Subject: Unmanned tracked robot that clears mines by laser

Hello,

Our clearance teams still walk up to surface mines and shells to place charges. We want an unmanned tracked robot that stands off, opens the casing with a laser beam and burns the filling out, while the crew stays at a safe distance. We expect to take 30 a year.

It travels in a closed trailer and is craned off by a four-leg sling, so it must stay within 2.0 m long, 1.4 m wide, 1.5 m high and 600 kg. In the field it should reach 20 km/h, climb 25° slopes, turn on the spot on grass, clear 90 mm under its body and press on soft ground with 10 kPa at most on average. Crews will haul on any rail at the rear; allow 800 N.

The laser is settled: a 1 kW fibre laser in a 19-inch, 3 U case, 420 mm deep and 30 kg, which takes 70 A at 48 V. It gives 2.4 kW to water that must stay at 22 °C in 35 °C air. One unbroken fibre leads to its projector, a 60 mm barrel of 2 kg. The beam must reach 100° to either side of straight ahead, from 10° down to 15° up, and stay inside a 50 mm circle at 50 m. One charge must give an hour of beam and 5 km of driving.

It works in rain and mud. Operators drive and aim by camera, over radio or an optical fibre. An emergency stop on the machine must end motion and beam. The beam must never fire while the robot drives, nor strike the robot itself. Key control and emission warning follow IEC 60825-1, class 4.

The builder has a general fabrication and machine shop, and buys in castings, forgings, extrusions, plastic and rubber mouldings, composites, springs, gears, printed parts and electronics.

Kind regards

The designer's answer:

**What the slope, the turn and the charge ask**

I size for the 600 kg limit. On a 25° slope, with a rolling resistance of 0.08, each track pulls 600 × 9.81 × (sin 25° + 0.08 cos 25°) / 2 = 1,460 N. An hour of beam takes about 3.4 kWh for the laser, 1.2 for its cooling and 0.3 for electronics. Five kilometres of driving add about 0.9. That is 5.8 kWh, so I take an 8 kWh lithium iron phosphate battery. At 51.2 V it suits the laser's 48 V supply.

**Wide tracks leave a narrow hull**

With 1,115 mm of track on the ground, tracks 260 mm wide would press 5,886 / (2 × 0.26 × 1.115) = 10.2 kPa, over the limit. I choose 380 mm, which gives 6.9 kPa. The hull between them is 400 mm wide, and the robot measures 1,254 mm over its hub caps.

The simplest drive puts both gearmotors in line on the sprocket axis. Each is 285 mm long with its brake and encoder, so the pair needs 570 mm against 392 mm inside the hull. A hull wide enough for them would make the robot 1,432 mm wide. The 165 mm motors would also cut through the sloping belly, which passes 60 mm from that axis. So they lie across the hull, one behind the other, and drive the shafts by duplex 10B chains at 1:1. The gearmotors slide in slots to tension the chains.

**From the motor to the ground**

A 16 N m motor through 8:1 gives 128 N m, of which I rate 120. Twelve teeth at 41 mm pitch move the track 492 mm a turn, an effective radius of 78.3 mm, so the rated pull is 1,530 N. That covers the slope, but by only 5 % on an assumed rolling resistance.

A pivot turn at a ground friction of 0.7 needs 0.7 × 5,886 × 1,115 / (4 × 800) = 1,440 N, plus 235 N of rolling resistance. That is 131 N m, above the rating but under the 180 N m peak.

At 6,800 rpm the robot does 25 km/h. The 20 N m motor brake holds 160 N m at the sprocket; the slope asks 97.

Above 11 km/h the motors run with weakened field. If the supply is cut at top speed they would generate about 51.2 × 25 / 11 = 116 V, and the inverters stand 75. A braking chopper holds the bus at 62 V. It takes 30 kJ, against 14 kJ of motion at 600 kg.

**Softening the ride without filling the hull**

Rigid wheels would pass every stone on to the optics. Torsion bars across the hull would run at the arm pivots, 138 mm above ground, straight through the battery, which stands at 126 mm. Lifting it clear of 20 mm bars takes 22 mm, and the screw heads under the power tray leave it only 21. So each of the 12 trailing arms carries its own open-wound spring round its pivot bar, outside the hull, and rises 41 mm, the last 5 into a polyurethane buffer. I use 12 mm wire on the front three arms of a side, 10 mm on the next two and 14 mm on the last, which holds the belt's corner against the drive's pull. I estimate up to 814 MPa in the last spring at full bump, still to be tested.

The rear idler slides on flats. Two 250 N springs push it aft to take up slack, and under drive pull it stands solid on its screws.

**Pointing a beam that cannot pass a slip ring**

A 50 mm circle at 50 m allows ±0.5 mrad. Play of 0.1 mm at a gear radius of 100 mm would use all of it, so a worm-driven ring loses. Pan uses a hollow 100:1 strain wave unit with a 20-bit encoder on the turntable's own shaft. Even 15 kg with its centre 100 mm off the axis, on a 25° side slope, asks only 6 N m of its rated 24.

The unbroken fibre rules out endless rotation. It hangs in a loop that pays out, and a buffered stop ends the pan at ±173°. A groove under the turntable passes over an inductive sensor, which takes the beam's enable away at about 125°, before mast, guard or aerial come into line.

A bare motor on the tilt axis would have to hold the head's 15 N m by itself, or need a second strain wave unit. A ball-screw cylinder under the cradle's front has a lever of 112 to 143 mm over the travel of -15° to +20°. For 10 kg at 150 mm it pushes 131 N at worst, of 300 N rated.

**Cold water in hot air**

A plain radiator cannot reach 22 °C in 35 °C air, so the laser gets a compressor chiller with two 2.2 kW condensers behind the front louvres. Laser and compressor reject about 3.6 kW. I estimate 0.24 m³/s of air in all, which then warms by 13 K. Air enters through filters at the rear. The hull has its own fans and filter.

**What thirty a year means for the shapes**

- Hull, fenders and skirts are 3 and 4 mm mild steel, laser cut, folded and welded, with reliefs beside the skirts' folded sills.
- The hood is 2 mm 5052 aluminium in flat facets, riveted and welded, because thirty hoods don't carry a press tool.
- Frames are sawn bar and tube. Shafts and housings are turned. Yoke and cradle are 6061 plate, doweled.
- Wheel hubs reach 840 a year, enough for a mould. They are PA6-GF30 with a tapered rim, and the bearing seat is bored afterwards.
- Laser, gearmotors, battery, reducer, cameras and tilt cylinder are bought. The track is moulded to order.

**Leads, keys and stops**

The 48 V leads rise through one deck gland, signals and 24 V through the other. Pan motor, brake and encoder stand on the hull, so their leads never twist; the head's few leads share a loop on the roof. Three stop buttons and the drive key lie in series with relays that feed the main contactor, so a stop cuts all drives and the beam, and every brake falls. A second key arms the laser. If it also took away the track inverters' enable, someone would have to turn it beside the mine. So it is set before departure, and a changeover relay on the interlock board, switched from afar, enables either tracks or beam, never both.

When the tracks lose their enable, their brakes fall and could pull 2 × 160 / 0.0783 = 4,090 N. But on a 25° slope, ground with a friction of 0.7 holds only 0.7 × 5,886 × cos 25° = 3,730 N, and 2,490 N pull the other way. So 600 kg slide to a stop from 25 km/h in 600 × 6.94 / 1,240 = 3.4 s. A timer relay lets the beam on after 5 s.

With a friction under 0.62 the slide would outlast the timer, and locked tracks don't turn their encoders. So the computer changes over only once both tracks stand still, and must withhold the beam while an encoder turns or the satellite receiver shows motion, a rule that isn't in the model yet.

**Building it, and opening it again**

The welded hull is painted first. Then come the shaft housings, arms, gearmotors, shafts and chains, the last through the nose hatch. Battery, power tray and deck follow, then laser, cooling and turret frame, the hood, the pan drive and head, and the guard and mast. Tracks go on last, with the idlers out. Three hood doors and a cover over the fuses serve daily work.

**Check against the brief**

- Size: met, 1,805 × 1,254 × 1,332 mm.
- Mass: met. I declare 517 kg, my sum of the groups, and the first robot must be weighed.
- Craning: each rear eye takes about 166 kg at 600 kg total. But two of the four legs may carry everything, 332 kg on one rear eye, and an M12 eye is rated only 240 kg with the sling's legs at 45°. So these eyes are M16, rated 500 kg at 45°. Proof load to be tested.
- Speed: met, 25 km/h. Slope: met at 600 kg for short climbs, 1,460 N of a peak 180 / 0.0783 = 2,300 N. For long ones the rolling resistance must first be measured: above about 0.11 the rated pull falls short, and the gearmotors need a higher rating.
- Turning on grass: met on peak torque, so not for long.
- Ground pressure: met, 6.9 kPa. Clearance: met standing on firm ground, 107 mm at the drain plugs and 102 mm at the skirts; with every arm at full bump the skirts come down to 61 mm. Whether the 90 mm must hold there too is open, and I have to ask the buyer; if so, the hull and skirts must sit higher.
- Rail pull of 800 N: met by calculation for posts and rails. One guard post of 20 × 2 mm tube that takes a pull at the guard bar alone would see 800 × 384 / 756 = 406 MPa of 355, so the posts are 25 × 3 mm tube (800 × 384 / 1,650 = 186 MPa, and 225 MPa for a pull at the post's top, 464 mm up). Rails of 8 mm on the fenders would bend too: 800 × 300 / 8 / 50 = 600 MPa of 235. They are 14 mm bar (800 × 300 / 8 / 269 = 112 MPa). Feet and fender are to be tested.
- Aiming range: met, about 125° to either side where 100° is asked, and -15° to +20° where -10° to +15° is. The 50 mm circle: to be tested.
- Water at 22 °C, rain and mud: to be tested.
- Charge: met by calculation, 5.8 of 8 kWh.
- Camera control by radio or fibre: radio modem and fibre converter are fitted, and the hood's rear panel has a gland for the optical fibre. When none is laid, a 7 mm plug must shut it, which the parts still lack; range to be tested.
- Stop, beam sector and drive lock: provided in hardware, to be tested. On a slippery slope the drive lock also leans on the computer, to be tested there too.
- Key control: a key switch arms the laser. IEC 60825-1 lets a class 4 laser emit nothing once its key is out, so the switch must be specified to release the key only when off, which the parts list doesn't say yet.
- Laser warning: provided, to be tested in sunlight. With a lamp at the rear only, the warning would be heard from ahead, not seen. So each front corner of the hood has a lamp too, and the right one a third stop button. Lamps and sounder start at the changeover, 5 s before the beam.
- Service: battery, inverters and gearmotors come out only with hood and deck off. I accept that for a closed hull.

I release no robot before the first one is weighed, its rear eyes have borne their proof load, and stops, beam sector and drive lock are tested.

design.py (build123d, millimetres) builds the pieces and their assembly, and ends with product, the parts list, where each made piece names the folder of its shop programs. Its other words: bodies: what moves as one, the first standing still; joins: how the copies of a body hold; joints: a tree, each at 0 in the pose drawn; stops: copies that meet at the end of a range; loops: pins that close a linkage; couples: gears, screws, belts and cables; rolls: how it runs on the floor; springs: their two ends; cables: drawn only; order: each copy with the way it comes from, and how far; show: about six seconds of the product at work; along: threaded on before the wire is fixed; bends: pressed aside as the other moves; yearly: how many are made in a year; spec: the ratings, loads, sizes and flows of such a product; drives: what moves each axis; tools: tool points with their payload; unit: two parts of one bought reducer or screw. Part 1 of 6:

FILE: design.py
"""Tracked laser demining robot: hull on two sprung rubber tracks, faceted hood, pan and tilt head.

The robot faces -y, and +x is its left. A side s is LEFT or RIGHT. Hull and hood plates share one
origin, on the ground under the hull's middle; round pieces are built about their own axis, z.
"""

from math import acos, asin, atan2, cos, degrees, hypot, pi, radians, sin, sqrt, tan

from build123d import *


LEFT, RIGHT = 1, -1
SIDES = (LEFT, RIGHT)
ON = (Align.CENTER, Align.CENTER, Align.MIN)
UNDER = (Align.CENTER, Align.CENTER, Align.MAX)
PITCH = {3: 0.5, 4: 0.7, 5: 0.8, 6: 1, 8: 1.25, 10: 1.5, 12: 1.75, 16: 2}
CLEAR = {3: 3.4, 4: 4.5, 5: 5.5, 6: 6.6, 8: 9, 10: 11, 12: 13, 16: 17.5}
CLINCH_HOLE = {5: 6.4, 6: 8.7}
EYE_BOLT = {8: (13, 20, 36), 10: (17, 25, 45), 16: (27, 35, 63)}  # DIN 580: thread's length, inside and outside of the eye
RIVET_HOLE, RIVET_NUT_HOLE, TUBE_WALL, VENT = 5.1, 11, 2, 4
EDGE_BREAK = 0.3  # every laser-cut edge of metal is broken by this before folding and coating
GASKET_T, GASKET_GAP, GASKET_GRIP = 3, 2, 0.5  # foam, squeezed by a third and tight round its spacers

# Hull
HULL_X, PLATE_T, SHEET_T, STEEL_R = 200, 4, 3, 4
HULL_IN = HULL_X - PLATE_T
FLOOR_Z, SHELF_Z, DECK_Z = 113, 421, 522
NOSE_Y, BROW_Y, BROW_Z, CREST_Y = -980, -925, 474, -839
SHELF_DEPTH, SHELF_BOW = 75, 30
DECK_FRONT, DECK_REAR, STERN_Y = -490, 698, 770
BELLY = [(NOSE_Y + 2, 414.7), (-636, FLOOR_Z), (640, FLOOR_Z), (STERN_Y, 225), (STERN_Y, 450), (DECK_REAR + 3.5, DECK_Z)]
NOSE = [(BROW_Y, SHELF_Z), (BROW_Y, BROW_Z), (CREST_Y, DECK_Z), (DECK_FRONT, DECK_Z)]
TOW_CHEEK = [(-985, 418), (-300, 490), (-300, DECK_Z), (CREST_Y, DECK_Z), (-1012, 438)]
TOW_EYE = [(-972, 431), (-928, 433), (-928, 457)]
SLING_HOLE, SLING_D = (-865, 477), 26
DECK_TOP = DECK_Z + GASKET_GAP
DECK_RAIL, DECK_SCREW_Y = (25, 12), [-400 + 175 * k for k in range(7)]
LASHING_EYE_Y = -455  # these eyes under the hood only tie down a load on the bare carrier
LIFT_EYE_Y = 660  # a four-leg sling takes these two eyes and those of the tow cheeks, round the centre of mass
DRAIN_Y, DRAIN_D, LIMBER_D = (-570, 576), 16, 40
DECK_BAR_Y, DECK_BAR_SCREW_X, DECK_SPACER, EYE_SPACER = (-479, 687.7), 60, (6.4, 12), (8.4, 16)
SERVICE_Y, SERVICE_COVER, SERVICE_LAP = 505, (320, 220), 25
OUTLET_X, OUTLET_BORE, OUTLET_PCD = 66, 90, 108  # the hull's cooling air leaves here
STERN_UNIT_X, STERN_UNIT_Z, STERN_UNIT_D, STERN_UNIT_L = 90, 405, 40, 50
BULKHEAD_Y, BULKHEAD_LIP, TRAY_Z, TRAY_X = (-205, 600), 30, 385, 165
DECK_GLAND_X, DECK_GLAND_Y = 90, -243
HATCH_Y, HATCH, HATCH_TUBE, HATCH_MITRES = -641, (386, 240), 25, (-45, 45)
PLINTH_FRONT, PLINTH_T, HATCH_EYE_Y, HATCH_EYE_HOLE = -818, 2, -548, 8.2
HATCH_OPENING, HATCH_POST_GRID, HATCH_POST_D, HATCH_MAGNET, HATCH_STUD = (250, 150), (306, 150), 12, (16, 4.5), (18, 30)
FAN, FAN_HOLES, FAN_GAP = (120, 38), 105, 122
GRILLE_LAP, GRILLE_SLOT, GRILLE_PITCH = 16, (92, 8), 12
LID, LID_Z, LID_SKIRT, LID_ANGLE = (350, 202), 585, 28, 63

# Fenders and skirts
SKIRT_X, FENDER_X, FENDER_Z = 600, 598.5, 410
FENDER_TIP_Y, FENDER_FRONT_Y, FENDER_REAR_Y = -893, -790, 788
FENDER_APRON, FENDER_LIP = 56, 46
FENDER_HOLES = [(535, -762), (535, -680), (572, -567)]
TOW_RING_X, TOW_RING_Z = (255, 462), 381
GUSSET_GAP, GUSSET_L = 46, 110
SKIRT = [(-760, 405), (-760, 312), (-712, 178), (-625, 116), (-560, 102), (610, 102), (690, 120), (765, 183), (765, 405)]
SKIRT_BOLT_Y, SKIRT_BOLT_Z = (-736, -649, -4, 71, 678), 387
WINDOW_TOP, WINDOW_SILL, SILL_FLAP, SILL_ANGLE = 357, 195, 50, 50
WINDOWS = [(-555, -475, -55), (118, 118, 625)]  # front at the top, front at the sill, rear
MUD_FLAP, MUD_FLAP_Z, MUD_RIVETS = (380, 90), 382, 9
FENDER_RAIL, FENDER_RAIL_AT, FENDER_RAIL_D, FENDER_RAIL_BEND = (300, 42), (430, 770), 14, 21

# Running gear
TRACK_X, TRACK_W, BELT_T, RIB_H, TRACK_LINKS = 400, 380, 8, 20, 80
CLIP_ROW, CLIP_W = 110, 24
CLIP = [(10, -BELT_T), (10, 2), (8, 6), (4, 8)]  # half its section, from the belt's outer face
CLIP_BAR = [(4, -BELT_T), (8.5, -6), (8.5, 2)]  # half the belt's bar between two windows, round which the clip is clinched
GUIDE_ROW, GUIDE_LUG, GUIDE_TIP, GUIDE_H = 141.5, (16, 22), (13, 12), 20  # the lugs run between the road wheels
SPROCKET_Y, SPROCKET_Z, SPROCKET_R, SPROCKET_TEETH, SPROCKET_T = -660, 218, 74.3, 12, 20  # teeth and track have a pitch of 41
TOOTH_H, TOOTH_FLANK, TOOTH_ROOT, TOOTH_TIP = 20, 10, 18, 8
WHEEL_R, WHEEL_W, RIM_R, RIM_DRAFT, WHEEL_ROW = 62, 26, 54, 0.25, 163
TYRE_R = WHEEL_R + 1  # unloaded; the tyres press into the track
WHEEL_Z = RIB_H + BELT_T + WHEEL_R
STATION_Y = [-545 + 223 * k for k in range(6)]
PIVOT_Z, ARM_L, ARM_W, ARM_T, ARM_SPAN, ARM_BUMP = 138, 90, 44, 6, 276, 28
ARM_DROP = degrees(asin((PIVOT_Z - WHEEL_Z) / ARM_L))
AXLE_D, STUB_COLLAR, STUB_L, BUSH_FLANGE, SOCKET_L = 20, 25, 57, 1.5, 60
ARM_TUBE, STUB_SPIGOT = (25, 2.5, ARM_SPAN - 4 * ARM_T), (19.8, 15)  # the tube joins the two plates on the wheels' axis
BOSS_D, BOSS_L, BUSH_D, BAR_CHAMFER = 30, 16, 23, 0.5
SOCKET_D, FUNNEL_MOUTH, FUNNEL_SEAT = 30, 25, (20.5, 20)  # the sockets on the skirt are funnels
STATION_KINDS = ("front", "front", "front", "arm", "arm", "rear")
ARM_DROOP = {"front": 10, "arm": 10, "rear": 3}  # the rear arm rides on its droop buffer, so that the track's pull can't lift it
SPRINGS = {"front": (12, 9, 21), "arm": (10, 7, 15), "rear": (14, 11, 28)}  # wire, whole turns, degrees wound up as drawn
COIL_BORE, COIL_L, SPRING_SEAT, SEAT_FLANGE = 44, 222, (42, 40), (56, 3)
TAIL_ANGLE, STOP_R, STOP_D, STOP_L, STOP_SPIGOT, DROOP_BLOCK = 100, 80, 20, 102, (12, 3), 20
STAY_AT, STAY_EYES = 39, (40, 30)
BUMP_BLOCK, BUFFER, BUFFER_OUT, BUFFER_SQUEEZE = (60, 25, 20), (20, 15), 11, 5
IDLER_Y, IDLER_Z, IDLER_SPACER, END_SPACER_L, IDLER_FLATS = 680, 235, (25, 2, 118.5), 44, 16
GUIDE_DISC, GUIDE_HUB = (116, 9), (36, 30)
TENSION_Y, TENSION_T, TENSION_X, IDLER_TRAVEL = 620, 8, 33, (-4, 30)
TENSION_WIRE, TENSION_COIL, TENSION_TURNS, TENSION_FREE, TENSION_FITTED = 3, 30, 7, 77, 35  # 250 N each, 400 N in the track
SPRING_PILOT, CUP_T, THRUST_AT, TENSION_SCREW_L = (23.5, 5), 1.5, 20, 40
ROLLER_Y, ROLLER_R, ROLLER_L = 22, 39, 56
WHEEL_BEARING, SHAFT_BEARING, ROLLER_BEARING = (20, 47, 14), (35, 72, 17), (20, 42, 12)  # 6204, 6207 and 6004, all sealed
HUB_SEAT, ROLLER_SEAT = WHEEL_BEARING[1] - 0.06, ROLLER_BEARING[1] - 0.08
CAP_SEAT = WHEEL_BEARING[1] + 0.02  # H7: the shaft's outer bearing floats in its cap
CAP_RING, CAP_RING_AT, CAP_GROOVE = (46.5, 2), 9, (50.3, 2.65)  # an O-ring keeps that bearing from creeping
CAP_D, CAP_BOSS, CAP_H, CAP_FLANGE, CAP_PCD, CAP_BEVEL = 108, 58, 23, 6, 84, 4
HOUSING_D, HOUSING_SPIGOT, HOUSING_PCD, HOUSING_SEAT, SEAL_AT = 116, 80, 98, 2, 23
DRIVE_TUBE_L, DRIVE_TUBE_D, DRIVE_TUBE_BORE = 300, 40, 30

# Track drives: duplex chains, ISO 606 10B-2, from two gearmotors that lie one behind the other
CHAIN_PITCH, CHAIN_ROLLER, CHAIN_ROWS, CHAIN_PLATE, CHAIN_TEETH, CHAIN_X = 15.875, 10.16, 16.59, 14.7, 19, 167.5
CHAIN_TAKE_UP, SLOT_COVER = (-2, 16), (52, 22, 2)  # a whole pitch, and 3 % of the longer chain's wear
CHAIN_LINKS = {LEFT: 40, RIGHT: 64}
CHAIN_R = CHAIN_PITCH / 2 / sin(pi / CHAIN_TEETH)
CHAIN_WHEEL_D, CHAIN_WHEEL_T, CHAIN_HUB_D, CHAIN_WHEEL_L, CHAIN_BORE = 103, 9, 57, 44, 30
CHAIN_SEAT = CHAIN_BORE + 0.02  # m6: the hubs sit tight, as the torque reverses
KEY, KEY_SEAT = (8, 7, 40), 4  # DIN 6885 A, two in each hub
MOTOR_Z, GEARBOX_X, GEARBOX_D, GEARBOX_SPIGOT, GEARBOX_PCD, GEAR_RATIO = 265, 140, 163, 110, 145, 8
GEARBOX_L, MOTOR_L, MOTOR_D, MOTOR_ROTOR_D, BRAKE_D, BRAKE_L = 80, 138, 165, 105, 148, 55
LANTERN_SLOT, LANTERN_BORE = (22, 49), 124
OILER, OILER_AT, OIL_BRUSH, OILER_THREAD = (52, 62), 25, (36, 25, 30), (13.16, 1.337)  # G1/4

# Hood
HOOD_T, EAVE_Z, ROOF_Z, HOOD_LIP, ROOF_LIP = 2, 610, 831, 20, 33
SIDE_X, FRONT_X, ROOF_X = 560, 292, 308
FRONT_Y, ROOF_Y, WALL_Y, REAR_Y = -577, -314, -275, 362
RAIL, RAIL_IN, RAIL_OUT, HOOD_BOLT_X = 20, 205, 592, (214, 568, 580)
WALL_Z = FENDER_Z + RAIL
LOUVRE_IN, LOUVRE_TOP, LOUVRE, LOUVRE_X, LOUVRE_Z = 222, 605, (110, 10), (322, 462), [459 + 25 * k for k in range(6)]
ANGLE_LEG, WALL_RIVET_Z, SLOPE_RIVETS = 25, (442, 485, 528, 571), (22, 98, 174, 250)
ROOF_RIVET_X, ROOF_RIVET_Y, ROOF_FLANGE, REAR_RIVET_Y, REAR_FLANGE = 292, [-245 + 102 * k for k in range(6)], 25, 350, 21
SEAL_RIVET_X, SEAL_RIVET_Z, SEAL_STRIP = 236, WALL_RIVET_Z[:3], (18, 106)
FRONT_DOOR_X, FRONT_DOOR_H, DOOR_LAP, DOOR_SWING = 268, 306, 14, 140
SIDE_DOOR_Y, SIDE_DOOR_UP = (-65, 342), (8, 300)
FRONT_HINGE_X, SIDE_HINGE_UP, FRONT_LATCH_UP, SIDE_LATCH_UP, LATCH_IN = 203, (62, 246), 96, (56, 252), 32
HINGE_L, HINGE_GAP, HINGE_PIN_Z, HINGE_LEAVES, HINGE_HOLES, HINGE_HOLE_Y = 64, 2.5, 5, (27, 42), (-18, 30), 20
LATCH_D, LATCH_FLAT, LATCH_L, LATCH_GRIP = 12, 10, 10, 2 * HOOD_T + GASKET_GAP + 0.2  # the grip takes door, gasket, frame and their coating
LIP_RIVET, SOFFIT_TAB, SOFFIT_FRONT = (280, 596), (22, 17), FRONT_Y + 4
HOOD_SEAL, SILL_SEAL = (245, 540, 3), 8
FILTER, FILTER_Z, FILTER_T, FILTER_STUD_GAP = (266, 170), 446, 15, 104
INLET, INLET_PITCH, INLET_COUNT = (54, 11), (58, 14), (2, 11)  # two such fields behind each filter
PANEL_HOLE = 22.3  # IEC 60947-5-1 mounting hole
STOPS_AT, KEYS_AT = [(460, 640), (-460, 640)], [(350, 670), (280, 670)]  # a stop at each side; the keys of drives and laser
LAMP_AT, SOUNDER_AT = (-350, 670), (-280, 670)
REAR_GLANDS, MAST_GLAND_AT, FIBRE_AT = [(60, 750), (105, 750), (150, 750), (235, 560), (-235, 600)], (-235, 560), (-240, 760)  # the last rear gland is for the operators' optical fibre
GUIDE_AT, GUIDE_BORE, GUIDE_FOOT = (200, 275), 25, 24

# Cable glands: their threads, and the ways through their inserts as (x, y, the cable's diameter)
SINGLE_GLAND_D, TRIPLE_GLAND_D, REAR_GLAND_D, SPLIT_GLAND_D = 12, 16, 20, 40
GLAND = {12: (15, 6, 19), 16: (19, 8, 23), 20: (25, 9, 26), 40: (46, 12, 28)}  # across flats, thread's length, height
ONE_WAY, FIBRE_WAY, THREE_WAYS = [(0, 0, 7)], [(0, 0, 10)], [(*polar(2.5, 120 * k), 4) for k in range(3)]
POWER_WAYS, SIGNAL_WAYS = [(-6, 0, 16), (10, 0, 9)], [(-9, 5, 7), (0, 5, 7), (9, 5, 7), (-4, -7, 4), (4, -7, 4)]

# Equipment inside: size, then place
BATTERY, BATTERY_RAIL_Y, BATTERY_RAIL, BATTERY_EAR = (330, 650, 235), (-155, 535), (40, 10), 7
INVERTER, INVERTER_AT = (130, 190, 60), [(78, -60), (-78, -60)]
POWER_BOX, POWER_BOX_AT = (240, 150, 90), (0, 500)
CONVERTER, CONVERTER_AT = (110, 125, 50), [(0, 108), (0, 240)]
CHOPPER, CHOPPER_AT = (40, 220, 60), (136, 230)
TRAY_WINDOW, TRAY_WINDOW_AT = (110, 70), (0, 345)
LASER, LASER_Y, RACK_PANEL, MOUNT_H, MOUNT_GRID = (440, 420, 133), 10, 482.6, 20, (280, 456)  # 19 inch, 3 U
RADIATOR, RADIATOR_AT, RADIATOR_FAN_H = (290, 60, 190), (392, -225), 94
CHILLER, CHILLER_AT = (220, 300, 190), (420, 90)
COMPUTER, COMPUTER_AT = (200, 140, 70), (-420, -30)
RADIO, RADIO_AT, SWITCH_AT = (80, 100, 36), (-490, 140), (-490, 290)
INTERLOCK_BOARD, INTERLOCK_AT, HEAD_BOARD, BOARD_EDGE, BOARD_T, STANDOFF_H = (160, 90), (-362, 210), (100, 56), 5, 1.6, 8
COVER_POST_H, COVER_EAVES = 50, 10
INTERLOCK_SOCKETS = {"supply": (-56, 36), "computer": (-34, 36), "turret": (-12, 36), "chiller": (10, 36), "sector": (27, 36), "lamp": (42, 36),
                     "sounder": (56, 36), "key 1": (-60, -37), "stop 1": (-46, -37), "stop 2": (-30, -37), "stop 3": (-20, -37), "front lamp": (-10, -37), "power box": (0, -37),
                     "key 2": (26, -37), "laser": (46, -37), "servo": (-73, 10), "fan 1": (-73, -15), "fan 2": (-73, -25)}
HEAD_SOCKETS = {"supply": (-32, -21), "hub": (0, -21), "focus": (11, -21), "rangefinder": (26, -21), "tilt": (28, 21)}
SERVO_DRIVE, SERVO_Z, SERVO_PLUG = (60, 96, 28), 720, (18, 12, 18)
SERVO_SOCKETS = {"pan motor": (-15, 33), "pan brake": (-15, 11), "pan encoder": (-15, -11),
                 "Hall sensors": (15, 33), "tilt": (15, 11), "supply": (15, -11), "CAN": (15, -33)}
FRAME_X, FRAME_Y, FRAME_TUBE, FRAME_WALL, FRAME_FLAT, FRAME_BOLT_Y = 270, (-120, 170), 30, 3, (40, 8), (-75, 25, 125)

# Turret
ROOF_PLATE, ROOF_PLATE_Y, ROOF_BOLT_GRID = (470, 390, 8), 60, (424, 290)
PAN_Y, PAN_Z = 30, ROOF_Z + HOOD_T
PAN_PILOT, PAN_PCD, PAN_FLANGE, PAN_BODY, PAN_COVER_PCD = 100, 140, 158, 89, 76
PAN_LEADS, PAN_LEAD_Z = {"pan motor": (8.5, 0), "Hall sensors": (5, -20)}, -63  # their holes' diameters and bearings
REDUCER_SEAT, REDUCER_D, REDUCER_PCD, OUTPUT_PCD, INPUT_PCD, INPUT_END = -9.2, 64, 74, 40, 25.5, -44.7
STATOR_D, STATOR_TOP, STATOR_L, ROTOR_BORE, ROTOR_END = 60, -49.5, 10, 33, -61.5
COVER_TOP, COVER_BOTTOM, PAN_BRAKE_L, PAN_ENCODER_L, PAN_BRAKE_PCD = -70, -78, 27, 12, 48
TAIL_BEARING, TAIL_FLAT, PAN_SHAFT_BORE, ENCODER_SHAFT, PAN_RATIO = (17, 26, 5), 7.7, 13, (12, 145), 100
PAN_SPIGOT_H, PAN_WELL, PAN_SEAL_T = 6, 88, 5  # the seal is squeezed to 4
TABLE_D, TABLE_T, TABLE_Z = 270, 10, 843
OUTPUT_D, OUTPUT_H, TABLE_RECESS, TABLE_COUNTERBORE, ROOF_HOLE = 54, 20, (28, 2.5), (6.5, 3.2), 250
TABLE_PILOT, NECK_SEAT = OUTPUT_D + 0.02, 11.5  # bored in one set-up
SHAFT_NECK = (NECK_SEAT + 0.04, TABLE_T - TABLE_RECESS[1])  # ground, and pressed in up to its shoulder
PAN_RANGE, PAN_STOP_R, PAN_BUFFER_D, GROOVE_DEPTH = 173, 115, 14, 5  # the controller keeps 3 degrees off the stops
FIRE_SECTOR, SENSOR_R, SENSOR, SECTOR_W = 130, 95, (12, 45), 18  # beyond this pan the beam would meet whip, guard or mast
DOWEL, DOWEL_DEPTH, DOWEL_TIGHT, DOWEL_SLIP = (4, 12), 7, 3.98, 4.03  # ISO 8734
YOKE_Z, CHEEK_IN, CHEEK_T, CHEEK_R, CHEEK_BORE = TABLE_Z + TABLE_T, 43, 12, 33, 27
BLOCK, BLOCK_Y, BLOCK_SCREW_X = (30, 20), (-70, 118), 21
TIE, TIE_Y, TIE_Z = (40, 12), (-70, 55), 900
TILT_Y, TILT_Z, TILT_POSE, TILT_RANGE, TILT_BEARING = 87, 1070, 2, (-15, 20), (15, 32, 9)
TILT_SEAT, WAVE_WASHER = TILT_BEARING[1] + 0.02, (31.6, 26.4, 0.4, 1.6)  # the outer rings slide, and the washer preloads them
CLEVIS, CLEVIS_GAP, CLEVIS_BASE, CLEVIS_PIN_Z, CLEVIS_SCREW_X, PIN_D = (42, 24), 18, 10, 25, 15, 8
CONTROL_BOX, CONTROL_AT, CONTROL_WALL, CONTROL_CORNER, CONTROL_LID_T = (166, 175, 49), (11, 957.5), 4, 7, 12
CONTROL_SCREWS = [(-35, 886), (20, 886), (68, 1024)]
TRIPLES_AT, SINGLES_AT = [(1006, 37), (978, 37)], [(925, 37), (903, 37), (937, 14), (992, 14)]  # glands: height, and way off the cheek
ETHERNET_HUB, CONTROL_SIDE, CONTROL_RIM = (22, 70, 24), 6, 2.5
GROUND_CAMERA_AT = (-85, -62)

# Head, measured from the tilt axis
CRADLE_Z, CRADLE_T, LUG_IN, LUG_T, LUG_BORE, LUG_SCREW_Y, ROD_EYE_Y = 38, 8, 30, 12, 16, 20, -225
CRADLE = [(-102, -259), (28, -259), (28, -222), (104, -222), (104, -22), (48, -22), (48, 32), (-48, 32), (-48, -22), (-102, -22)]
CRADLE_TOP = CRADLE_Z + CRADLE_T
SIGHT_X, SIGHT_W, SIGHT_FRONT, SIGHT_REAR, SIGHT_TOP, SIGHT_WALL = -40, 120, -255, -55, 168, 12
SIGHT_SPACER, SIGHT_SCREW_X, COVER_SCREW_Z, FACE_SCREW = 6, 35, 125, (46, 61)
SIGHT_FLOOR = CRADLE_TOP + SIGHT_SPACER + HOOD_T
SIGHT_SEAM = 78  # floor and cover meet here
VISOR = [(SIGHT_FRONT - 2, 94), (-280, 104), (-291, SIGHT_TOP - 6)]
DAY_EYE, THERMAL_EYE, RANGE_EYE = (-27, 94, 46), (27, 94, 46), (0, 138, 40)  # across, up, diameter
CAMERA_L = 132
BEAM_X, BEAM_Z, BEAM_FRONT, BARREL_D = 62, 85, -220, 60
CLAMP, CLAMP_Y, CLAMP_SCREW_X, SADDLE_SCREW_X, CLAMP_GAP = (80, 16), (-178, -68), 35, 25, 1

# Guard, mast and aerial
GUARD_X, GUARD_Y, GUARD_TUBE, POST_WALL, GUARD_FOOT = 240, 745, 25, 3, (50, 72, 6)
GUARD_PAD = (-135, 35)  # its ends, from the post
GUARD_POST_Z, GUARD_BAR_Z, HOOP_X, HOOP_Z = 880, 800, 130, 932
HOOP_RISE = GUARD_X - GUARD_TUBE / 2 - HOOP_X
HOOP_LEG_L, HOOP_LEG_MITRES, HOOP_BAR_MITRES = sqrt(2) * HOOP_RISE, (45, 22.5), (-22.5, 22.5)
MAST_TUBE, MAST_FOOT_Z, MAST_JOINT_Z, MAST_TOP_Z, MAST_BOLT_Z = 30, 785, 975, 1288, (1020, 990)
MAST_Y = GUARD_Y - (GUARD_TUBE + MAST_TUBE) / 2
MAST_CAMERA_Z, MAST_HEAD, CAMERA_BRACKET = (1270, 1228), (96, 60, 40), (34, 26)
MAST_SLEEVE, SLEEVE_HOLE, MAST_LEAD_DROP = (14, 2.5), 14.25, 11
AERIAL_AT = (510, 690)


# ---- Places and modelling features ----

def at(origin, z=(0, 0, 1), x=None):
    """A place whose z points as given. A screw's z points from the work to its head."""
    return Plane(origin=origin, z_dir=z, x_dir=x or ((0, 1, 0) if abs(Vector(z).X) == 1 else None)).location


def across(s, x, y, z, spin=0, way=1):
    """A place on side s with its z outward (way -1: inward), and its x turned up from +y by spin."""
    return at((s * x, y, z), (s * way, 0, 0), (0, *polar(1, spin)))


def polar(r, angle):
    return r * cos(radians(angle)), r * sin(radians(angle))


def ring(place, pcd, count, start=0):
    return [place * Pos(*polar(pcd / 2, start + 360 * k / count)) for k in range(count)]


def grid(place, dx, dy):
    return [place * Pos(i * dx / 2, j * dy / 2) for i in SIDES[:1 + bool(dx)] for j in SIDES[:1 + bool(dy)]]


def each(places, *steps):
    return [place * step for place in places for step in steps]


def up(z):
    return Pos(0, 0, z)


def behind(depth):
    """From a screw's place to that of its nut."""
    return up(-depth) * Rot(180, 0, 0)


def copies(piece, places, *steps):
    """A copy of the piece at each place, moved on from there by each of the steps."""
    return [place * piece for place in each(places, *(steps or [HOME]))]


HOME, FLIP = Location(), behind(0)


def drill(places, d, depth, start=0):
    """Feature: a hole down the z of each place."""
    with Locations(*each(places, up(-start))):
        Cylinder(d / 2, depth, align=UNDER, mode=Mode.SUBTRACT)


def countersink(places, d, depth):
    """Feature: seats for ISO 10642 screws."""
    with Locations(*places):
        CounterSinkHole(CLEAR[d] / 2, 1.12 * d, depth, 90)


def outline(points, plane=Plane.XY, r=0):
    with BuildSketch(plane) as sketch:
        area = sum(a[0] * b[1] - a[1] * b[0] for a, b in zip(points, [*points[1:], points[0]]))
        Polygon(*(points if area > 0 else points[::-1]), align=None)
        if r:
            fillet(sketch.vertices(), r)
    return sketch.sketch


def steps(start, outside, inside=(), edge=0.5):
    """Half section of a turned piece from z = start; each step is (diameter, the z where it ends)."""
    def stair(rows):
        return [Vector(d / 2, z) for (d, end), (_, begin) in zip(rows, [(0, start), *rows]) for z in (begin, end)]
    corners = stair(outside) + stair(inside or [(0, outside[-1][1])])[::-1]
    points = []
    for a, b, c in zip([corners[-1], *corners], corners, [*corners[1:], corners[0]]):
        broken = edge and b.X > 0 and (b - a).cross(c - b).Z > 0 and min((b - a).length, (c - b).length) > 2 * edge
        points += [b + (a - b).normalized() * edge, b + (c - b).normalized() * edge] if broken else [b]
    return outline([(p.X, p.Y) for p in points], Plane.XZ)


def folded(points, t, r, plane):
    """Section of a folded sheet. The points follow one face, with the metal on their left."""
    points = [Vector(p) for p in points]
    lefts = [Vector(0, 0, 1).cross(b - a).normalized() for a, b in zip(points, points[1:])]
    pairs = list(zip([lefts[0], *lefts], [*lefts, lefts[-1]]))
    other = [p + (m + n) * (t / (1 + m.dot(n))) for p, (m, n) in zip(points, pairs)]
    with BuildSketch(plane) as section:
        Polygon(*points, *other[::-1], align=None)
        for p, q, (m, n) in list(zip(points, other, pairs))[1:-1]:
            outer, inner = (p, q) if m.cross(n).Z > 0 else (q, p)
            fillet(section.vertices().sort_by_distance(inner)[0], r)
            fillet(section.vertices().sort_by_distance(outer)[0], r + t)
    return section.sketch


def flange(normal, a, b, angle, length, t, r, inset=(0, 0), flare=(0, 0)):
    """Feature: an edge flange on the corner line a-b of a sheet's outer face, folded away from that face.

    Seen from outside, the sheet lies left of a-b. inset shortens the flange at a and b; flare widens its tip there.
    """
    n, a, b = Vector(normal), Vector(a), Vector(b)
    along = (b - a).normalized()
    out, back = along.cross(n), (r + t) * tan(radians(angle) / 2)
    strip = [a - along * t - out * back, b + along * t - out * back, b + along * t + out * t, a - along * t + out * t]
    extrude(Face(Wire.make_polygon(strip)), t, dir=-n, mode=Mode.SUBTRACT)
    p, q = a + along * inset[0] - out * back, b - along * inset[1] - out * back
    axis, tip = Axis(p - n * (r + t), along), out * (length - back)
    revolve(Face(Wire.make_polygon([p, q, q - n * t, p - n * t])), axis, angle)
    leaf = Face(Wire.make_polygon([p, q, q + tip + along * flare[1], p + tip - along * flare[0]]))
    extrude(leaf.rotate(axis, angle), t, dir=-(n * cos(radians(angle)) + out * sin(radians(angle))))


def meet(a, b, c):
    """The point that three planes share."""
    parts = [q.z_dir.cross(r.z_dir) * p.z_dir.dot(p.origin) for p, q, r in ((a, b, c), (b, c, a), (c, a, b))]
    return (parts[0] + parts[1] + parts[2]) / a.z_dir.dot(b.z_dir.cross(c.z_dir))


def square_tube(size, wall):
    with BuildSketch() as section:
        RectangleRounded(size, size, wall)
        Rectangle(size - 2 * wall, size - 2 * wall, mode=Mode.SUBTRACT)
    return section.sketch


def annulus(d, bore, z=0):
    with BuildSketch(Plane.XY.offset(z)) as section:
        Circle(d / 2)
        Circle(bore / 2, mode=Mode.SUBTRACT)
    return section.sketch


def slot(travel, d):
    """The room in which a pin of diameter d moves along x from one end of its travel to the other."""
    with BuildSketch() as sketch:
        with Locations((sum(travel) / 2, 0)):
            SlotCenterToCenter(travel[1] - travel[0], d)
    return sketch.sketch


def feet(size):
    """The tapped holes under a cased unit: four under a large one, two under a small one."""
    return grid(FLIP, size[0] - 24 if size[0] > 100 else 0, size[1] - 24 if size[1] > 60 else 0)


def board_holes(size):
    return grid(HOME, size[0] - 2 * BOARD_EDGE, size[1] - 2 * BOARD_EDGE)


def tab_holes(size):
    return grid(up(SHEET_T), 0, size[1] + 10)


def dowel_seats(places):
    """Feature: the blind holes that hold dowels. A dowel's place lies in the joint, and its z points out of the piece that holds it."""
    drill(places, DOWEL_TIGHT, DOWEL_DEPTH + 1)


# Running gear
STATIONS = [(s, y) for s in SIDES for y in STATION_Y]
TRAIL = polar(ARM_L, ARM_DROP)[0]
PIVOT_BOLTS = [across(s, HULL_IN, y, PIVOT_Z, way=-1) for s, y in STATIONS]
PIVOTS = [across(s, HULL_X, y, PIVOT_Z) for s, y in STATIONS]
ARM_KINDS = STATION_KINDS * len(SIDES)
STOP_ANGLE = {kind: TAIL_ANGLE - droop for kind, droop in ARM_DROOP.items()}
STOP_STAYS = [across(s, HULL_X + STAY_AT, y, PIVOT_Z, STOP_ANGLE[kind]) for (s, y), kind in zip(STATIONS, ARM_KINDS)]
STOP_PINS = each(STOP_STAYS, Pos(STOP_R, 0, -STAY_AT))
PLATE_ROW = (ARM_TUBE[2] + ARM_T) / 2
DROOP_SEAT = STOP_D / 2 + BUFFER[1] - BUFFER_SQUEEZE
DROOP_BUFFERS = [across(LEFT, s * (TRACK_X - PLATE_ROW - (ARM_T + DROOP_BLOCK) / 2), y, PIVOT_Z, TAIL_ANGLE)
                 * at((STOP_R, DROOP_SEAT, 0), (0, -1, 0), (1, 0, 0)) for s, y in STATIONS]
BUMP_Y, BUMP_RISE = polar(ARM_L, ARM_BUMP - ARM_DROP)
BUFFERS = [at((s * (HULL_X + BUFFER_OUT), y + BUMP_Y, PIVOT_Z + BUMP_RISE + AXLE_D / 2 + BUFFER[1] - BUFFER_SQUEEZE), (0, 0, -1), (s, 0, 0))
           for s, y in STATIONS]
ARM_ENDS = [across(s, TRACK_X + w * ARM_SPAN / 2, y, PIVOT_Z, -ARM_DROP, w) for s, y in STATIONS for w in (-1, 1)]
ROAD_WHEELS = each(ARM_ENDS, Pos(ARM_L, 0, WHEEL_ROW - ARM_SPAN / 2))
IDLER_ROW = (IDLER_SPACER[2] + WHEEL_BEARING[2]) / 2
WHEELS = ROAD_WHEELS + [across(s, TRACK_X + w * IDLER_ROW, IDLER_Y, IDLER_Z, 0, w) for s in SIDES for w in (-1, 1)]
TENSION_ROW = TRACK_X - HULL_X - TENSION_X
IDLER_HALF = TRACK_X - HULL_X - TENSION_T - 0.25
IDLERS = [across(s, TRACK_X, IDLER_Y, IDLER_Z) for s in SIDES]
GUIDE_DISCS = [across(s, TRACK_X + w * 2 * IDLER_ROW, IDLER_Y, IDLER_Z, 0, w) for s in SIDES for w in (-1, 1)]
PAD_AT = IDLER_Y - TENSION_Y - IDLER_SPACER[0] / 2
TENSIONERS = [at((s * (TRACK_X + w * TENSION_ROW), TENSION_Y, IDLER_Z), (0, -1, 0)) for s in SIDES for w in (-1, 1)]
HOUSINGS = [across(s, HULL_X, SPROCKET_Y, SPROCKET_Z) for s in SIDES]
CAPS = [across(s, SKIRT_X + PLATE_T, SPROCKET_Y, SPROCKET_Z, 60) for s in SIDES]
SKIRT_BOLTS = [across(s, SKIRT_X + PLATE_T, y, SKIRT_BOLT_Z) for s in SIDES for y in SKIRT_BOLT_Y]

# The belt lies round sprocket, first wheel, last wheel and idler; it leaves each at an angle of its own.
PULLEYS = [(SPROCKET_Y, SPROCKET_Z, SPROCKET_R), (STATION_Y[0] + TRAIL, WHEEL_Z, WHEEL_R),
           (STATION_Y[-1] + TRAIL, WHEEL_Z, WHEEL_R), (IDLER_Y, IDLER_Z, WHEEL_R)]
LEAVES = [degrees(atan2(b[1] - a[1], b[0] - a[0]) - acos((a[2] - b[2]) / hypot(b[0] - a[0], b[1] - a[1])))
          for a, b in zip(PULLEYS, PULLEYS[1:] + PULLEYS[:1])]
WRAPS = [(LEAVES[k] - LEAVES[k - 1]) % 360 for k in range(4)]


def belt_point(k, angle, out):
    y, z, r = PULLEYS[k % 4]
    return Vector(y, z) + Vector(polar(r + out, angle))


ARCS = [radians(wrap) * (pulley[2] + BELT_T / 2) for wrap, pulley in zip(WRAPS, PULLEYS)]
RUNS = [(belt_point(k + 1, LEAVES[k], 0) - belt_point(k, LEAVES[k], 0)).length for k in range(4)]
TRACK_PITCH = (sum(ARCS) + sum(RUNS)) / TRACK_LINKS
ROLLER_Z = SPROCKET_Z + (SPROCKET_R - ROLLER_R - polar(ROLLER_Y - SPROCKET_Y, LEAVES[3])[0]) / sin(radians(LEAVES[3]))
ROLLER_AXLES = [across(s, HULL_X, ROLLER_Y, ROLLER_Z) for s in SIDES]
ROLLERS = each(ROLLER_AXLES, up(TRACK_X - HULL_X))
ROLLER_BEARINGS = each(ROLLERS, up(-ROLLER_L / 2), behind(-ROLLER_L / 2))


def on_belt(links):
    """The place on the belt's outer face so many pitches from the top of the sprocket, with z outward."""
    left = links * TRACK_PITCH
    for k in range(4):
        if left <= ARCS[k] + RUNS[k]:
            angle = LEAVES[k - 1] + WRAPS[k] * min(left / ARCS[k], 1)
            p = belt_point(k, angle, BELT_T) + Vector(polar(max(left - ARCS[k], 0), angle + 90))
            return at((0, p.X, p.Y), (0, *polar(1, angle)), (1, 0, 0))
        left -= ARCS[k] + RUNS[k]


# Track drives; a chain wheel's x points to a keyway and to a roller of the chain.
CHAIN_SPAN = {s: (CHAIN_LINKS[s] - CHAIN_TEETH) / 2 * CHAIN_PITCH for s in SIDES}
CHAIN_RISE = {s: degrees(asin((MOTOR_Z - SPROCKET_Z) / CHAIN_SPAN[s])) for s in SIDES}
CHAINS = {s: across(s, CHAIN_X, SPROCKET_Y, SPROCKET_Z, CHAIN_RISE[s], -1) for s in SIDES}
GEARMOTORS = [CHAINS[s] * Pos(CHAIN_SPAN[s], 0, CHAIN_X - GEARBOX_X) for s in SIDES]
SHAFT_WHEELS = [CHAINS[s] * Rot(0, 0, 90) for s in SIDES]
MOTOR_WHEELS = [CHAINS[s] * Pos(CHAIN_SPAN[s], 0) * Rot(0, 0, 90 - 180 / CHAIN_TEETH) for s in SIDES]
KEYWAYS = [HOME, Rot(0, 0, 180)]
OILERS = [across(LEFT, s * CHAIN_X, SPROCKET_Y, SPROCKET_Z, CHAIN_RISE[s])
          * at((OILER_AT, CHAIN_R + CHAIN_PLATE / 2 + OIL_BRUSH[2], 0), (0, 1, 0), (0, 0, s)) for s in SIDES]
SHAFT_ENDS = each(SHAFT_WHEELS, up(CHAIN_WHEEL_L / 2))
SHAFT_SHOULDER = CHAIN_X + CHAIN_WHEEL_L / 2 - HULL_X
HOUSING_SCREWS = [p for h in HOUSINGS for p in ring(h * behind(PLATE_T), HOUSING_PCD, 4)]
GEARBOX_BOLTS = [p for g in GEARMOTORS for p in ring(g * behind(HULL_X - GEARBOX_X), GEARBOX_PCD, 4)]

# Hull and equipment
DECK_RAIL_X = HULL_IN - DECK_RAIL[0] / 2
DECK_RAIL_Y = (DECK_BAR_Y[0] + DECK_RAIL[0] / 2, DECK_BAR_Y[1] - DECK_RAIL[0] / 2)
FENDER_RAILS = grid(Pos(0, FENDER_RAIL_AT[1], FENDER_Z), 2 * FENDER_RAIL_AT[0], 0)
DECK_SCREWS = [Pos(s * x, y, DECK_TOP) for s in SIDES for x, row in ((DECK_RAIL_X, DECK_SCREW_Y), (DECK_BAR_SCREW_X, DECK_BAR_Y)) for y in row]
DECK_GLANDS = [Pos(s * DECK_GLAND_X, DECK_GLAND_Y, DECK_TOP) for s in SIDES]
LASHING_EYES = [Pos(s * DECK_RAIL_X, LASHING_EYE_Y, DECK_TOP) for s in SIDES]
LIFT_EYES = [Pos(s * GUARD_X, LIFT_EYE_Y, FENDER_Z) for s in SIDES]
DRAINS = [Pos(0, y, FLOOR_Z) * FLIP for y in DRAIN_Y]
SERVICE = Pos(0, SERVICE_Y, DECK_TOP)
SERVICE_HOLES = [p for dx in (SERVICE_COVER[0] - SERVICE_LAP, 0) for p in grid(HOME, dx, SERVICE_COVER[1] - SERVICE_LAP)]
OUTLETS = grid(up(SHEET_T), 2 * OUTLET_X, 0)
OUTLET_SCREWS = each(OUTLETS, *ring(behind(SHEET_T), OUTLET_PCD, 4, 45))
STERN_UNITS = [at((s * STERN_UNIT_X, STERN_Y, STERN_UNIT_Z), (0, 1, 0), (-1, 0, 0)) for s in SIDES]
HATCH_POSTS, HATCH_POST_L = grid(Pos(0, HATCH_Y, DECK_Z + HATCH_STUD[1]), *HATCH_POST_GRID), LID_Z - HOOD_T - DECK_Z - HATCH_STUD[1]
GRILLE, GRILLE_HOLES = Pos(0, HATCH_Y, DECK_Z), grid(HOME, HATCH_OPENING[0] + GRILLE_LAP, HATCH_OPENING[1] / 2)
HULL_FANS = grid(GRILLE * FLIP, FAN_GAP, 0)
HULL_FAN_HOLES = each(HULL_FANS, *grid(HOME, FAN_HOLES, FAN_HOLES))
SWEEP = (FENDER_FRONT_Y - FENDER_TIP_Y) / (FENDER_X - HULL_X)
TOW_RINGS = [at((s * x, FENDER_TIP_Y + (x - HULL_X) * SWEEP, TOW_RING_Z), (s * SWEEP, -1, 0), (1, s * SWEEP, 0))
             for s in SIDES for x in TOW_RING_X]
MUD_FLAPS = [at((s * TRACK_X, FENDER_REAR_Y, MUD_FLAP_Z), (0, 1, 0), (-1, 0, 0)) for s in SIDES]
MUD_HOLES = [Pos((k - MUD_RIVETS // 2) * 42, 0) for k in range(MUD_RIVETS)]
BATTERY_PLACE = Pos(0, sum(BATTERY_RAIL_Y) / 2, FLOOR_Z + SHEET_T + BATTERY_RAIL[1])
BATTERY_GRID = (BATTERY[0] - 80, BATTERY_RAIL_Y[1] - BATTERY_RAIL_Y[0])
BULKHEADS = [Pos(0, BULKHEAD_Y[0], TRAY_Z), Pos(0, BULKHEAD_Y[1], TRAY_Z) * Rot(0, 0, 180)]
BULKHEAD_NUTS = grid(Pos(0, 20), 2 * TRAY_X - 60, 0)
TRAY_SCREWS = each(each(BULKHEADS, *BULKHEAD_NUTS), up(SHEET_T))
ON_TRAY, ON_FENDER = up(TRAY_Z + SHEET_T), up(FENDER_Z)
TRAY_UNITS = [*[(INVERTER, p) for p in INVERTER_AT], (POWER_BOX, POWER_BOX_AT), (CHOPPER, CHOPPER_AT), *[(CONVERTER, p) for p in CONVERTER_AT]]
RADIATORS = [(s * RADIATOR_AT[0], RADIATOR_AT[1]) for s in SIDES]
RADIATOR_FANS = each([ON_FENDER * Pos(*p) for p in RADIATORS], *grid(at((0, RADIATOR[1] / 2, RADIATOR_FAN_H), (0, 1, 0), (1, 0, 0)), FAN_GAP, 0))
FENDER_UNITS = [*[(RADIATOR, p) for p in RADIATORS], (CHILLER, CHILLER_AT), (COMPUTER, COMPUTER_AT), (RADIO, RADIO_AT), (RADIO, SWITCH_AT)]
TRAY_UNIT_SCREWS = [Pos(*p, TRAY_Z) * foot for size, p in TRAY_UNITS for foot in feet(size)]
FENDER_UNIT_SCREWS = [Pos(*p, FENDER_Z - SHEET_T) * foot for size, p in FENDER_UNITS for foot in feet(size)]
LASER_MOUNTS = grid(Pos(0, LASER_Y, DECK_TOP), *MOUNT_GRID)
INTERLOCK = Pos(*INTERLOCK_AT, FENDER_Z) * Rot(0, 0, 90)
FRAME_BOLTS = [Pos(s * FRAME_X, y, FENDER_Z) for s in SIDES for y in FRAME_BOLT_Y]
FRAME_POSTS = [Pos(s * FRAME_X, y, FENDER_Z + FRAME_FLAT[1]) for s in SIDES for y in FRAME_Y]
SERVO_ON_POST = at((0, -FRAME_TUBE / 2, SERVO_Z - FENDER_Z - FRAME_FLAT[1]), (0, -1, 0), (1, 0, 0))
SERVO = FRAME_POSTS[1] * SERVO_ON_POST  # behind the left door
GUARD_FEET = [Pos(s * GUARD_X, GUARD_Y, FENDER_Z) for s in SIDES]
MAST_HEAD_FEET = grid(FLIP, MAST_HEAD[0] - 28, 0)
GUARD_HOLES = grid(HOME, 0, GUARD_FOOT[1] - 26)

# Hood. On a slope, y runs up from the eave.
FRONT_SLOPE = Plane((0, FRONT_Y, EAVE_Z), (1, 0, 0), (0, EAVE_Z - ROOF_Z, ROOF_Y - FRONT_Y))
SIDE_SLOPE = {s: Plane((s * SIDE_X, 0, EAVE_Z), (0, s, 0), (s * (ROOF_Z - EAVE_Z), 0, SIDE_X - ROOF_X)) for s in SIDES}
FRONT_PITCH, SIDE_PITCH = (degrees(atan2(ROOF_Z - EAVE_Z, run)) for run in (ROOF_Y - FRONT_Y, SIDE_X - ROOF_X))
FRONT_RUN, SIDE_RUN = (hypot(ROOF_Z - EAVE_Z, run) - 4 for run in (ROOF_Y - FRONT_Y, SIDE_X - ROOF_X))
ROOF_CORNER_Y = ROOF_Y + (ROOF_X - FRONT_X) * (WALL_Y - FRONT_Y) / (SIDE_X - FRONT_X)
RAIL_Y = (WALL_Y + HOOD_T - RAIL / 2, REAR_Y - HOOD_T + RAIL / 2)
HOOD_SCREWS = [Pos(s * x, y, WALL_Z) for s in SIDES for y in RAIL_Y for x in HOOD_BOLT_X]
FRONT_RIVETS = [FRONT_SLOPE.location * Pos(s * (FRONT_X - 11), v) for s in SIDES for v in SLOPE_RIVETS]
SIDE_RIVETS = [SIDE_SLOPE[s].location * Pos(s * (WALL_Y + 11 + (ROOF_CORNER_Y - WALL_Y) * v / SIDE_RUN), v)
               for s in SIDES for v in SLOPE_RIVETS]
CORNER_ANGLES = [Pos(s * (SIDE_X - HOOD_T), y, 0) * Rot(0, 0, turn) for s, y, turn in (
    (LEFT, WALL_Y + HOOD_T, 90), (LEFT, REAR_Y - HOOD_T, 180), (RIGHT, WALL_Y + HOOD_T, 0), (RIGHT, REAR_Y - HOOD_T, 270))]
ANGLE_HOLES = [p for z in WALL_RIVET_Z for p in (at((14, -HOOD_T, z), (0, -1, 0)), at((-HOOD_T, 14, z), (-1, 0, 0)))]
WALL_RIVETS = each(CORNER_ANGLES, *ANGLE_HOLES)
LIP_RIVETS = [at((s * LIP_RIVET[0], FRONT_Y, LIP_RIVET[1]), (0, -1, 0)) for s in SIDES]
ROOF_RIVETS = [Pos(s * ROOF_RIVET_X, y, PAN_Z) for s in SIDES for y in ROOF_RIVET_Y]
REAR_RIVETS = [SIDE_SLOPE[s].location * Pos(s * REAR_RIVET_Y, v) for s in SIDES for v in SLOPE_RIVETS]
HOOD_RIVETS = WALL_RIVETS + SIDE_RIVETS + FRONT_RIVETS + LIP_RIVETS + ROOF_RIVETS + REAR_RIVETS
SEAL_RIVETS = [at((s * SEAL_RIVET_X, WALL_Y, z), (0, -1, 0), (1, 0, 0)) for s in SIDES for z in SEAL_RIVET_Z]
SEAL_GRIP = 2 * HOOD_T + HOOD_SEAL[2]
FRONT_FACE, SIDE_FACE = FRONT_SLOPE.offset(GASKET_GAP + HOOD_T), {s: SIDE_SLOPE[s].offset(GASKET_GAP + HOOD_T) for s in SIDES}
HINGES = [FRONT_FACE.location * Pos(s * FRONT_HINGE_X, FRONT_DOOR_H + HINGE_GAP) * Rot(0, 0, -90) for s in SIDES] + [
    SIDE_FACE[s].location * Pos(s * (SIDE_DOOR_Y[0] - HINGE_GAP), v) * Rot(0, 0, 90 - 90 * s) for s in SIDES for v in SIDE_HINGE_UP]
LATCHES = [FRONT_FACE.location * Pos(s * (FRONT_DOOR_X - LATCH_IN), FRONT_LATCH_UP) * Rot(0, 0, 90 - 90 * s) for s in SIDES] + [
    SIDE_FACE[s].location * Pos(s * (SIDE_DOOR_Y[1] - LATCH_IN), v) * Rot(0, 0, 90 - 90 * s) for s in SIDES for v in SIDE_LATCH_UP]
KNOBS = [FRONT_FACE.location * Pos(0, 36)] + [
    SIDE_FACE[s].location * Pos(s * (SIDE_DOOR_Y[1] - LATCH_IN), sum(SIDE_LATCH_UP) / 2) for s in SIDES]
FIXED_LEAF_HOLES, DOOR_LEAF_HOLES = (grid(Pos(x, 0, HOOD_T), 0, 2 * HINGE_HOLE_Y) for x in HINGE_HOLES)
HINGE_SHIMS = each(HINGES[2:], up(-HOOD_T)) + HINGES
FILTERS = [Pos(s * sum(LOUVRE_X) / 2, REAR_Y - HOOD_T, FILTER_Z) for s in SIDES]
FILTER_STUDS = grid(at((0, HOOD_T, FILTER[1] / 2), (0, -1, 0), (1, 0, 0)), 0, FILTER_STUD_GAP)

CABLE_GUIDE = Pos(*GUIDE_AT, PAN_Z)
GUIDE_SCREW = CABLE_GUIDE * Pos(GUIDE_FOOT, 0)


def on_rear_panel(x, z):
    return at((x, REAR_Y, z), (0, 1, 0), (-1, 0, 0))


def on_facet(s, along, rise):
    """A place on a front corner of the hood: so far along its eave from the front, and so far up its slope."""
    eave, slope = Vector(s * (SIDE_X - FRONT_X), WALL_Y - FRONT_Y).normalized(), Vector(0, ROOF_Y - FRONT_Y, ROOF_Z - EAVE_Z)
    slope = (slope - eave * slope.dot(eave)).normalized()
    return at(Vector(s * FRONT_X, FRONT_Y, EAVE_Z) + eave * along + slope * rise, eave.cross(slope) * s, eave * s)


FRONT_STOP, FRONT_LAMPS = on_facet(RIGHT, 250, 110), [on_facet(s, 150, 110) for s in SIDES]
STOPS, LAMPS = [*[on_rear_panel(*p) for p in STOPS_AT], FRONT_STOP], [on_rear_panel(*LAMP_AT), *FRONT_LAMPS]


# Turret
PAN = Pos(0, PAN_Y, PAN_Z)
PAN_SCREWS = ring(PAN * up(ROOF_PLATE[2]), PAN_PCD, 6)
PAN_STOP, PAN_SENSOR = Pos(0, PAN_STOP_R, ROOF_PLATE[2]), Pos(-SENSOR_R, 0, ROOF_PLATE[2])
ENCODER_SCREW = at((-9, 0, PAN_ENCODER_L + 4), (-1, 0, 0))
PAN_LEAD_HOLES = {name: Rot(0, 0, angle) * across(LEFT, PAN_BODY / 2, 0, PAN_LEAD_Z) for name, (_, angle) in PAN_LEADS.items()}
ROOF_BOLTS = grid(Pos(0, ROOF_PLATE_Y, PAN_Z + ROOF_PLATE[2]), *ROOF_BOLT_GRID)
CHEEK_OUT = CHEEK_IN + CHEEK_T
CHEEK_SCREWS = [across(s, CHEEK_OUT, y, z) for s in SIDES for y, z in (
    *[(y, YOKE_Z + BLOCK[1] / 2) for y in BLOCK_Y], *[(y + e * TIE[0] / 4, TIE_Z - TIE[1] / 2) for y in TIE_Y for e in SIDES])]
BLOCK_SCREWS = [Pos(s * BLOCK_SCREW_X, y, YOKE_Z + BLOCK[1]) for y in BLOCK_Y for s in SIDES]
BLOCK_DOWELS = [Pos(0, y, YOKE_Z) for y in BLOCK_Y]
TIE_DOWELS = [across(s, CHEEK_IN, y, TIE_Z - TIE[1] / 2) for y in TIE_Y for s in SIDES]
GROUND_CAMERA = Pos(*GROUND_CAMERA_AT, YOKE_Z)
GROUND_CAMERA_HOLES = grid(Pos(0, 18, 4), 34, 0)
TILT_ENCODER = across(RIGHT, CHEEK_OUT, TILT_Y, TILT_Z)
TILT_ENCODER_HOLES = grid(up(3), 48, 0)
CONTROL = across(LEFT, CHEEK_OUT, *CONTROL_AT)
CONTROL_FLOOR = CONTROL * up(CONTROL_WALL)
CONTROL_HOLES = [Pos(y - CONTROL_AT[0], z - CONTROL_AT[1], CONTROL_WALL) for y, z in CONTROL_SCREWS]
CONTROL_LID_HOLES = grid(HOME, CONTROL_BOX[0] - 2 * CONTROL_CORNER, CONTROL_BOX[1] - 2 * CONTROL_CORNER)
TRIPLE_GLANDS, SINGLE_GLANDS = ([at((CONTROL_BOX[0] / 2, z - CONTROL_AT[1], off), (1, 0, 0)) for z, off in row] for row in (TRIPLES_AT, SINGLES_AT))
HEAD_BOARD_AT, ETHERNET_HUB_AT = Pos(-47, 0) * Rot(0, 0, 90), Pos(-4, 0)
UNIT_HOLES = each([ETHERNET_HUB_AT], *tab_holes(ETHERNET_HUB))
HEAD = Pos(0, TILT_Y, TILT_Z) * Rot(-TILT_POSE, 0, 0)
CLEVISES = [Pos(0, TIE_Y[1], TIE_Z) * Rot(0, 0, 180), HEAD * Pos(0, ROD_EYE_Y, CRADLE_Z) * Rot(0, 180, 0)]
BASE_EYE, ROD_EYE = ((c * up(CLEVIS_PIN_Z)).position for c in CLEVISES)
STROKE_WAY = (ROD_EYE - BASE_EYE).normalized()
CYLINDER, CYLINDER_ROD = (at(eye, STROKE_WAY, (1, 0, 0)) for eye in (BASE_EYE, ROD_EYE))
SIGHT = HEAD * Pos(SIGHT_X, 0, 0)
SIGHT_WALL_Y = (SIGHT_FRONT + SIGHT_WALL / 2, SIGHT_REAR - SIGHT_WALL / 2)
SIGHT_SCREWS = [Pos(s * SIGHT_SCREW_X, y, CRADLE_Z) * FLIP for y in SIGHT_WALL_Y for s in SIDES]
COVER_SCREWS = [across(s, SIGHT_W / 2, y, COVER_SCREW_Z) for y in SIGHT_WALL_Y for s in SIDES]
CAMERA_SCREW_Y = (-215, -145)
CAMERA_SCREWS = [Pos(eye[0], y, SIGHT_FLOOR - HOOD_T) * FLIP for eye in (DAY_EYE, THERMAL_EYE) for y in CAMERA_SCREW_Y]
CAMERA_FEET = [at((0, SIGHT_FLOOR - DAY_EYE[1], SIGHT_FRONT - y), (0, -1, 0)) for y in CAMERA_SCREW_Y]
PURGE_SCREW = at((0, SIGHT_FRONT, FACE_SCREW[1]), (0, -1, 0), (1, 0, 0))
FACE_SCREWS = grid(PURGE_SCREW, 2 * FACE_SCREW[0], 0)
CAMERA_NOSE_HOLES = grid(Pos(0, FACE_SCREW[1] - DAY_EYE[1], -SIGHT_WALL), 2 * (THERMAL_EYE[0] - FACE_SCREW[0]), 0)
RANGE_L, RANGE_SCREW_GAP = SIGHT_REAR - SIGHT_FRONT - SIGHT_WALL, 24
RANGE_FEET = grid(behind(RANGE_L), RANGE_SCREW_GAP, 0)
RANGE_SCREWS = grid(at((0, SIGHT_REAR, RANGE_EYE[1]), (0, 1, 0), (1, 0, 0)), RANGE_SCREW_GAP, 0)
SIGHT_GLAND = at((0, SIGHT_REAR, DAY_EYE[1]), (0, 1, 0), (0, 0, 1))
BEAM = HEAD * at((BEAM_X, BEAM_FRONT, BEAM_Z), (0, -1, 0), (1, 0, 0))
SADDLES = [Pos(BEAM_X, y, CRADLE_TOP) for y in CLAMP_Y]
SADDLE_SCREWS = each(SADDLES, *grid(behind(CRADLE_T), 2 * SADDLE_SCREW_X, 0))
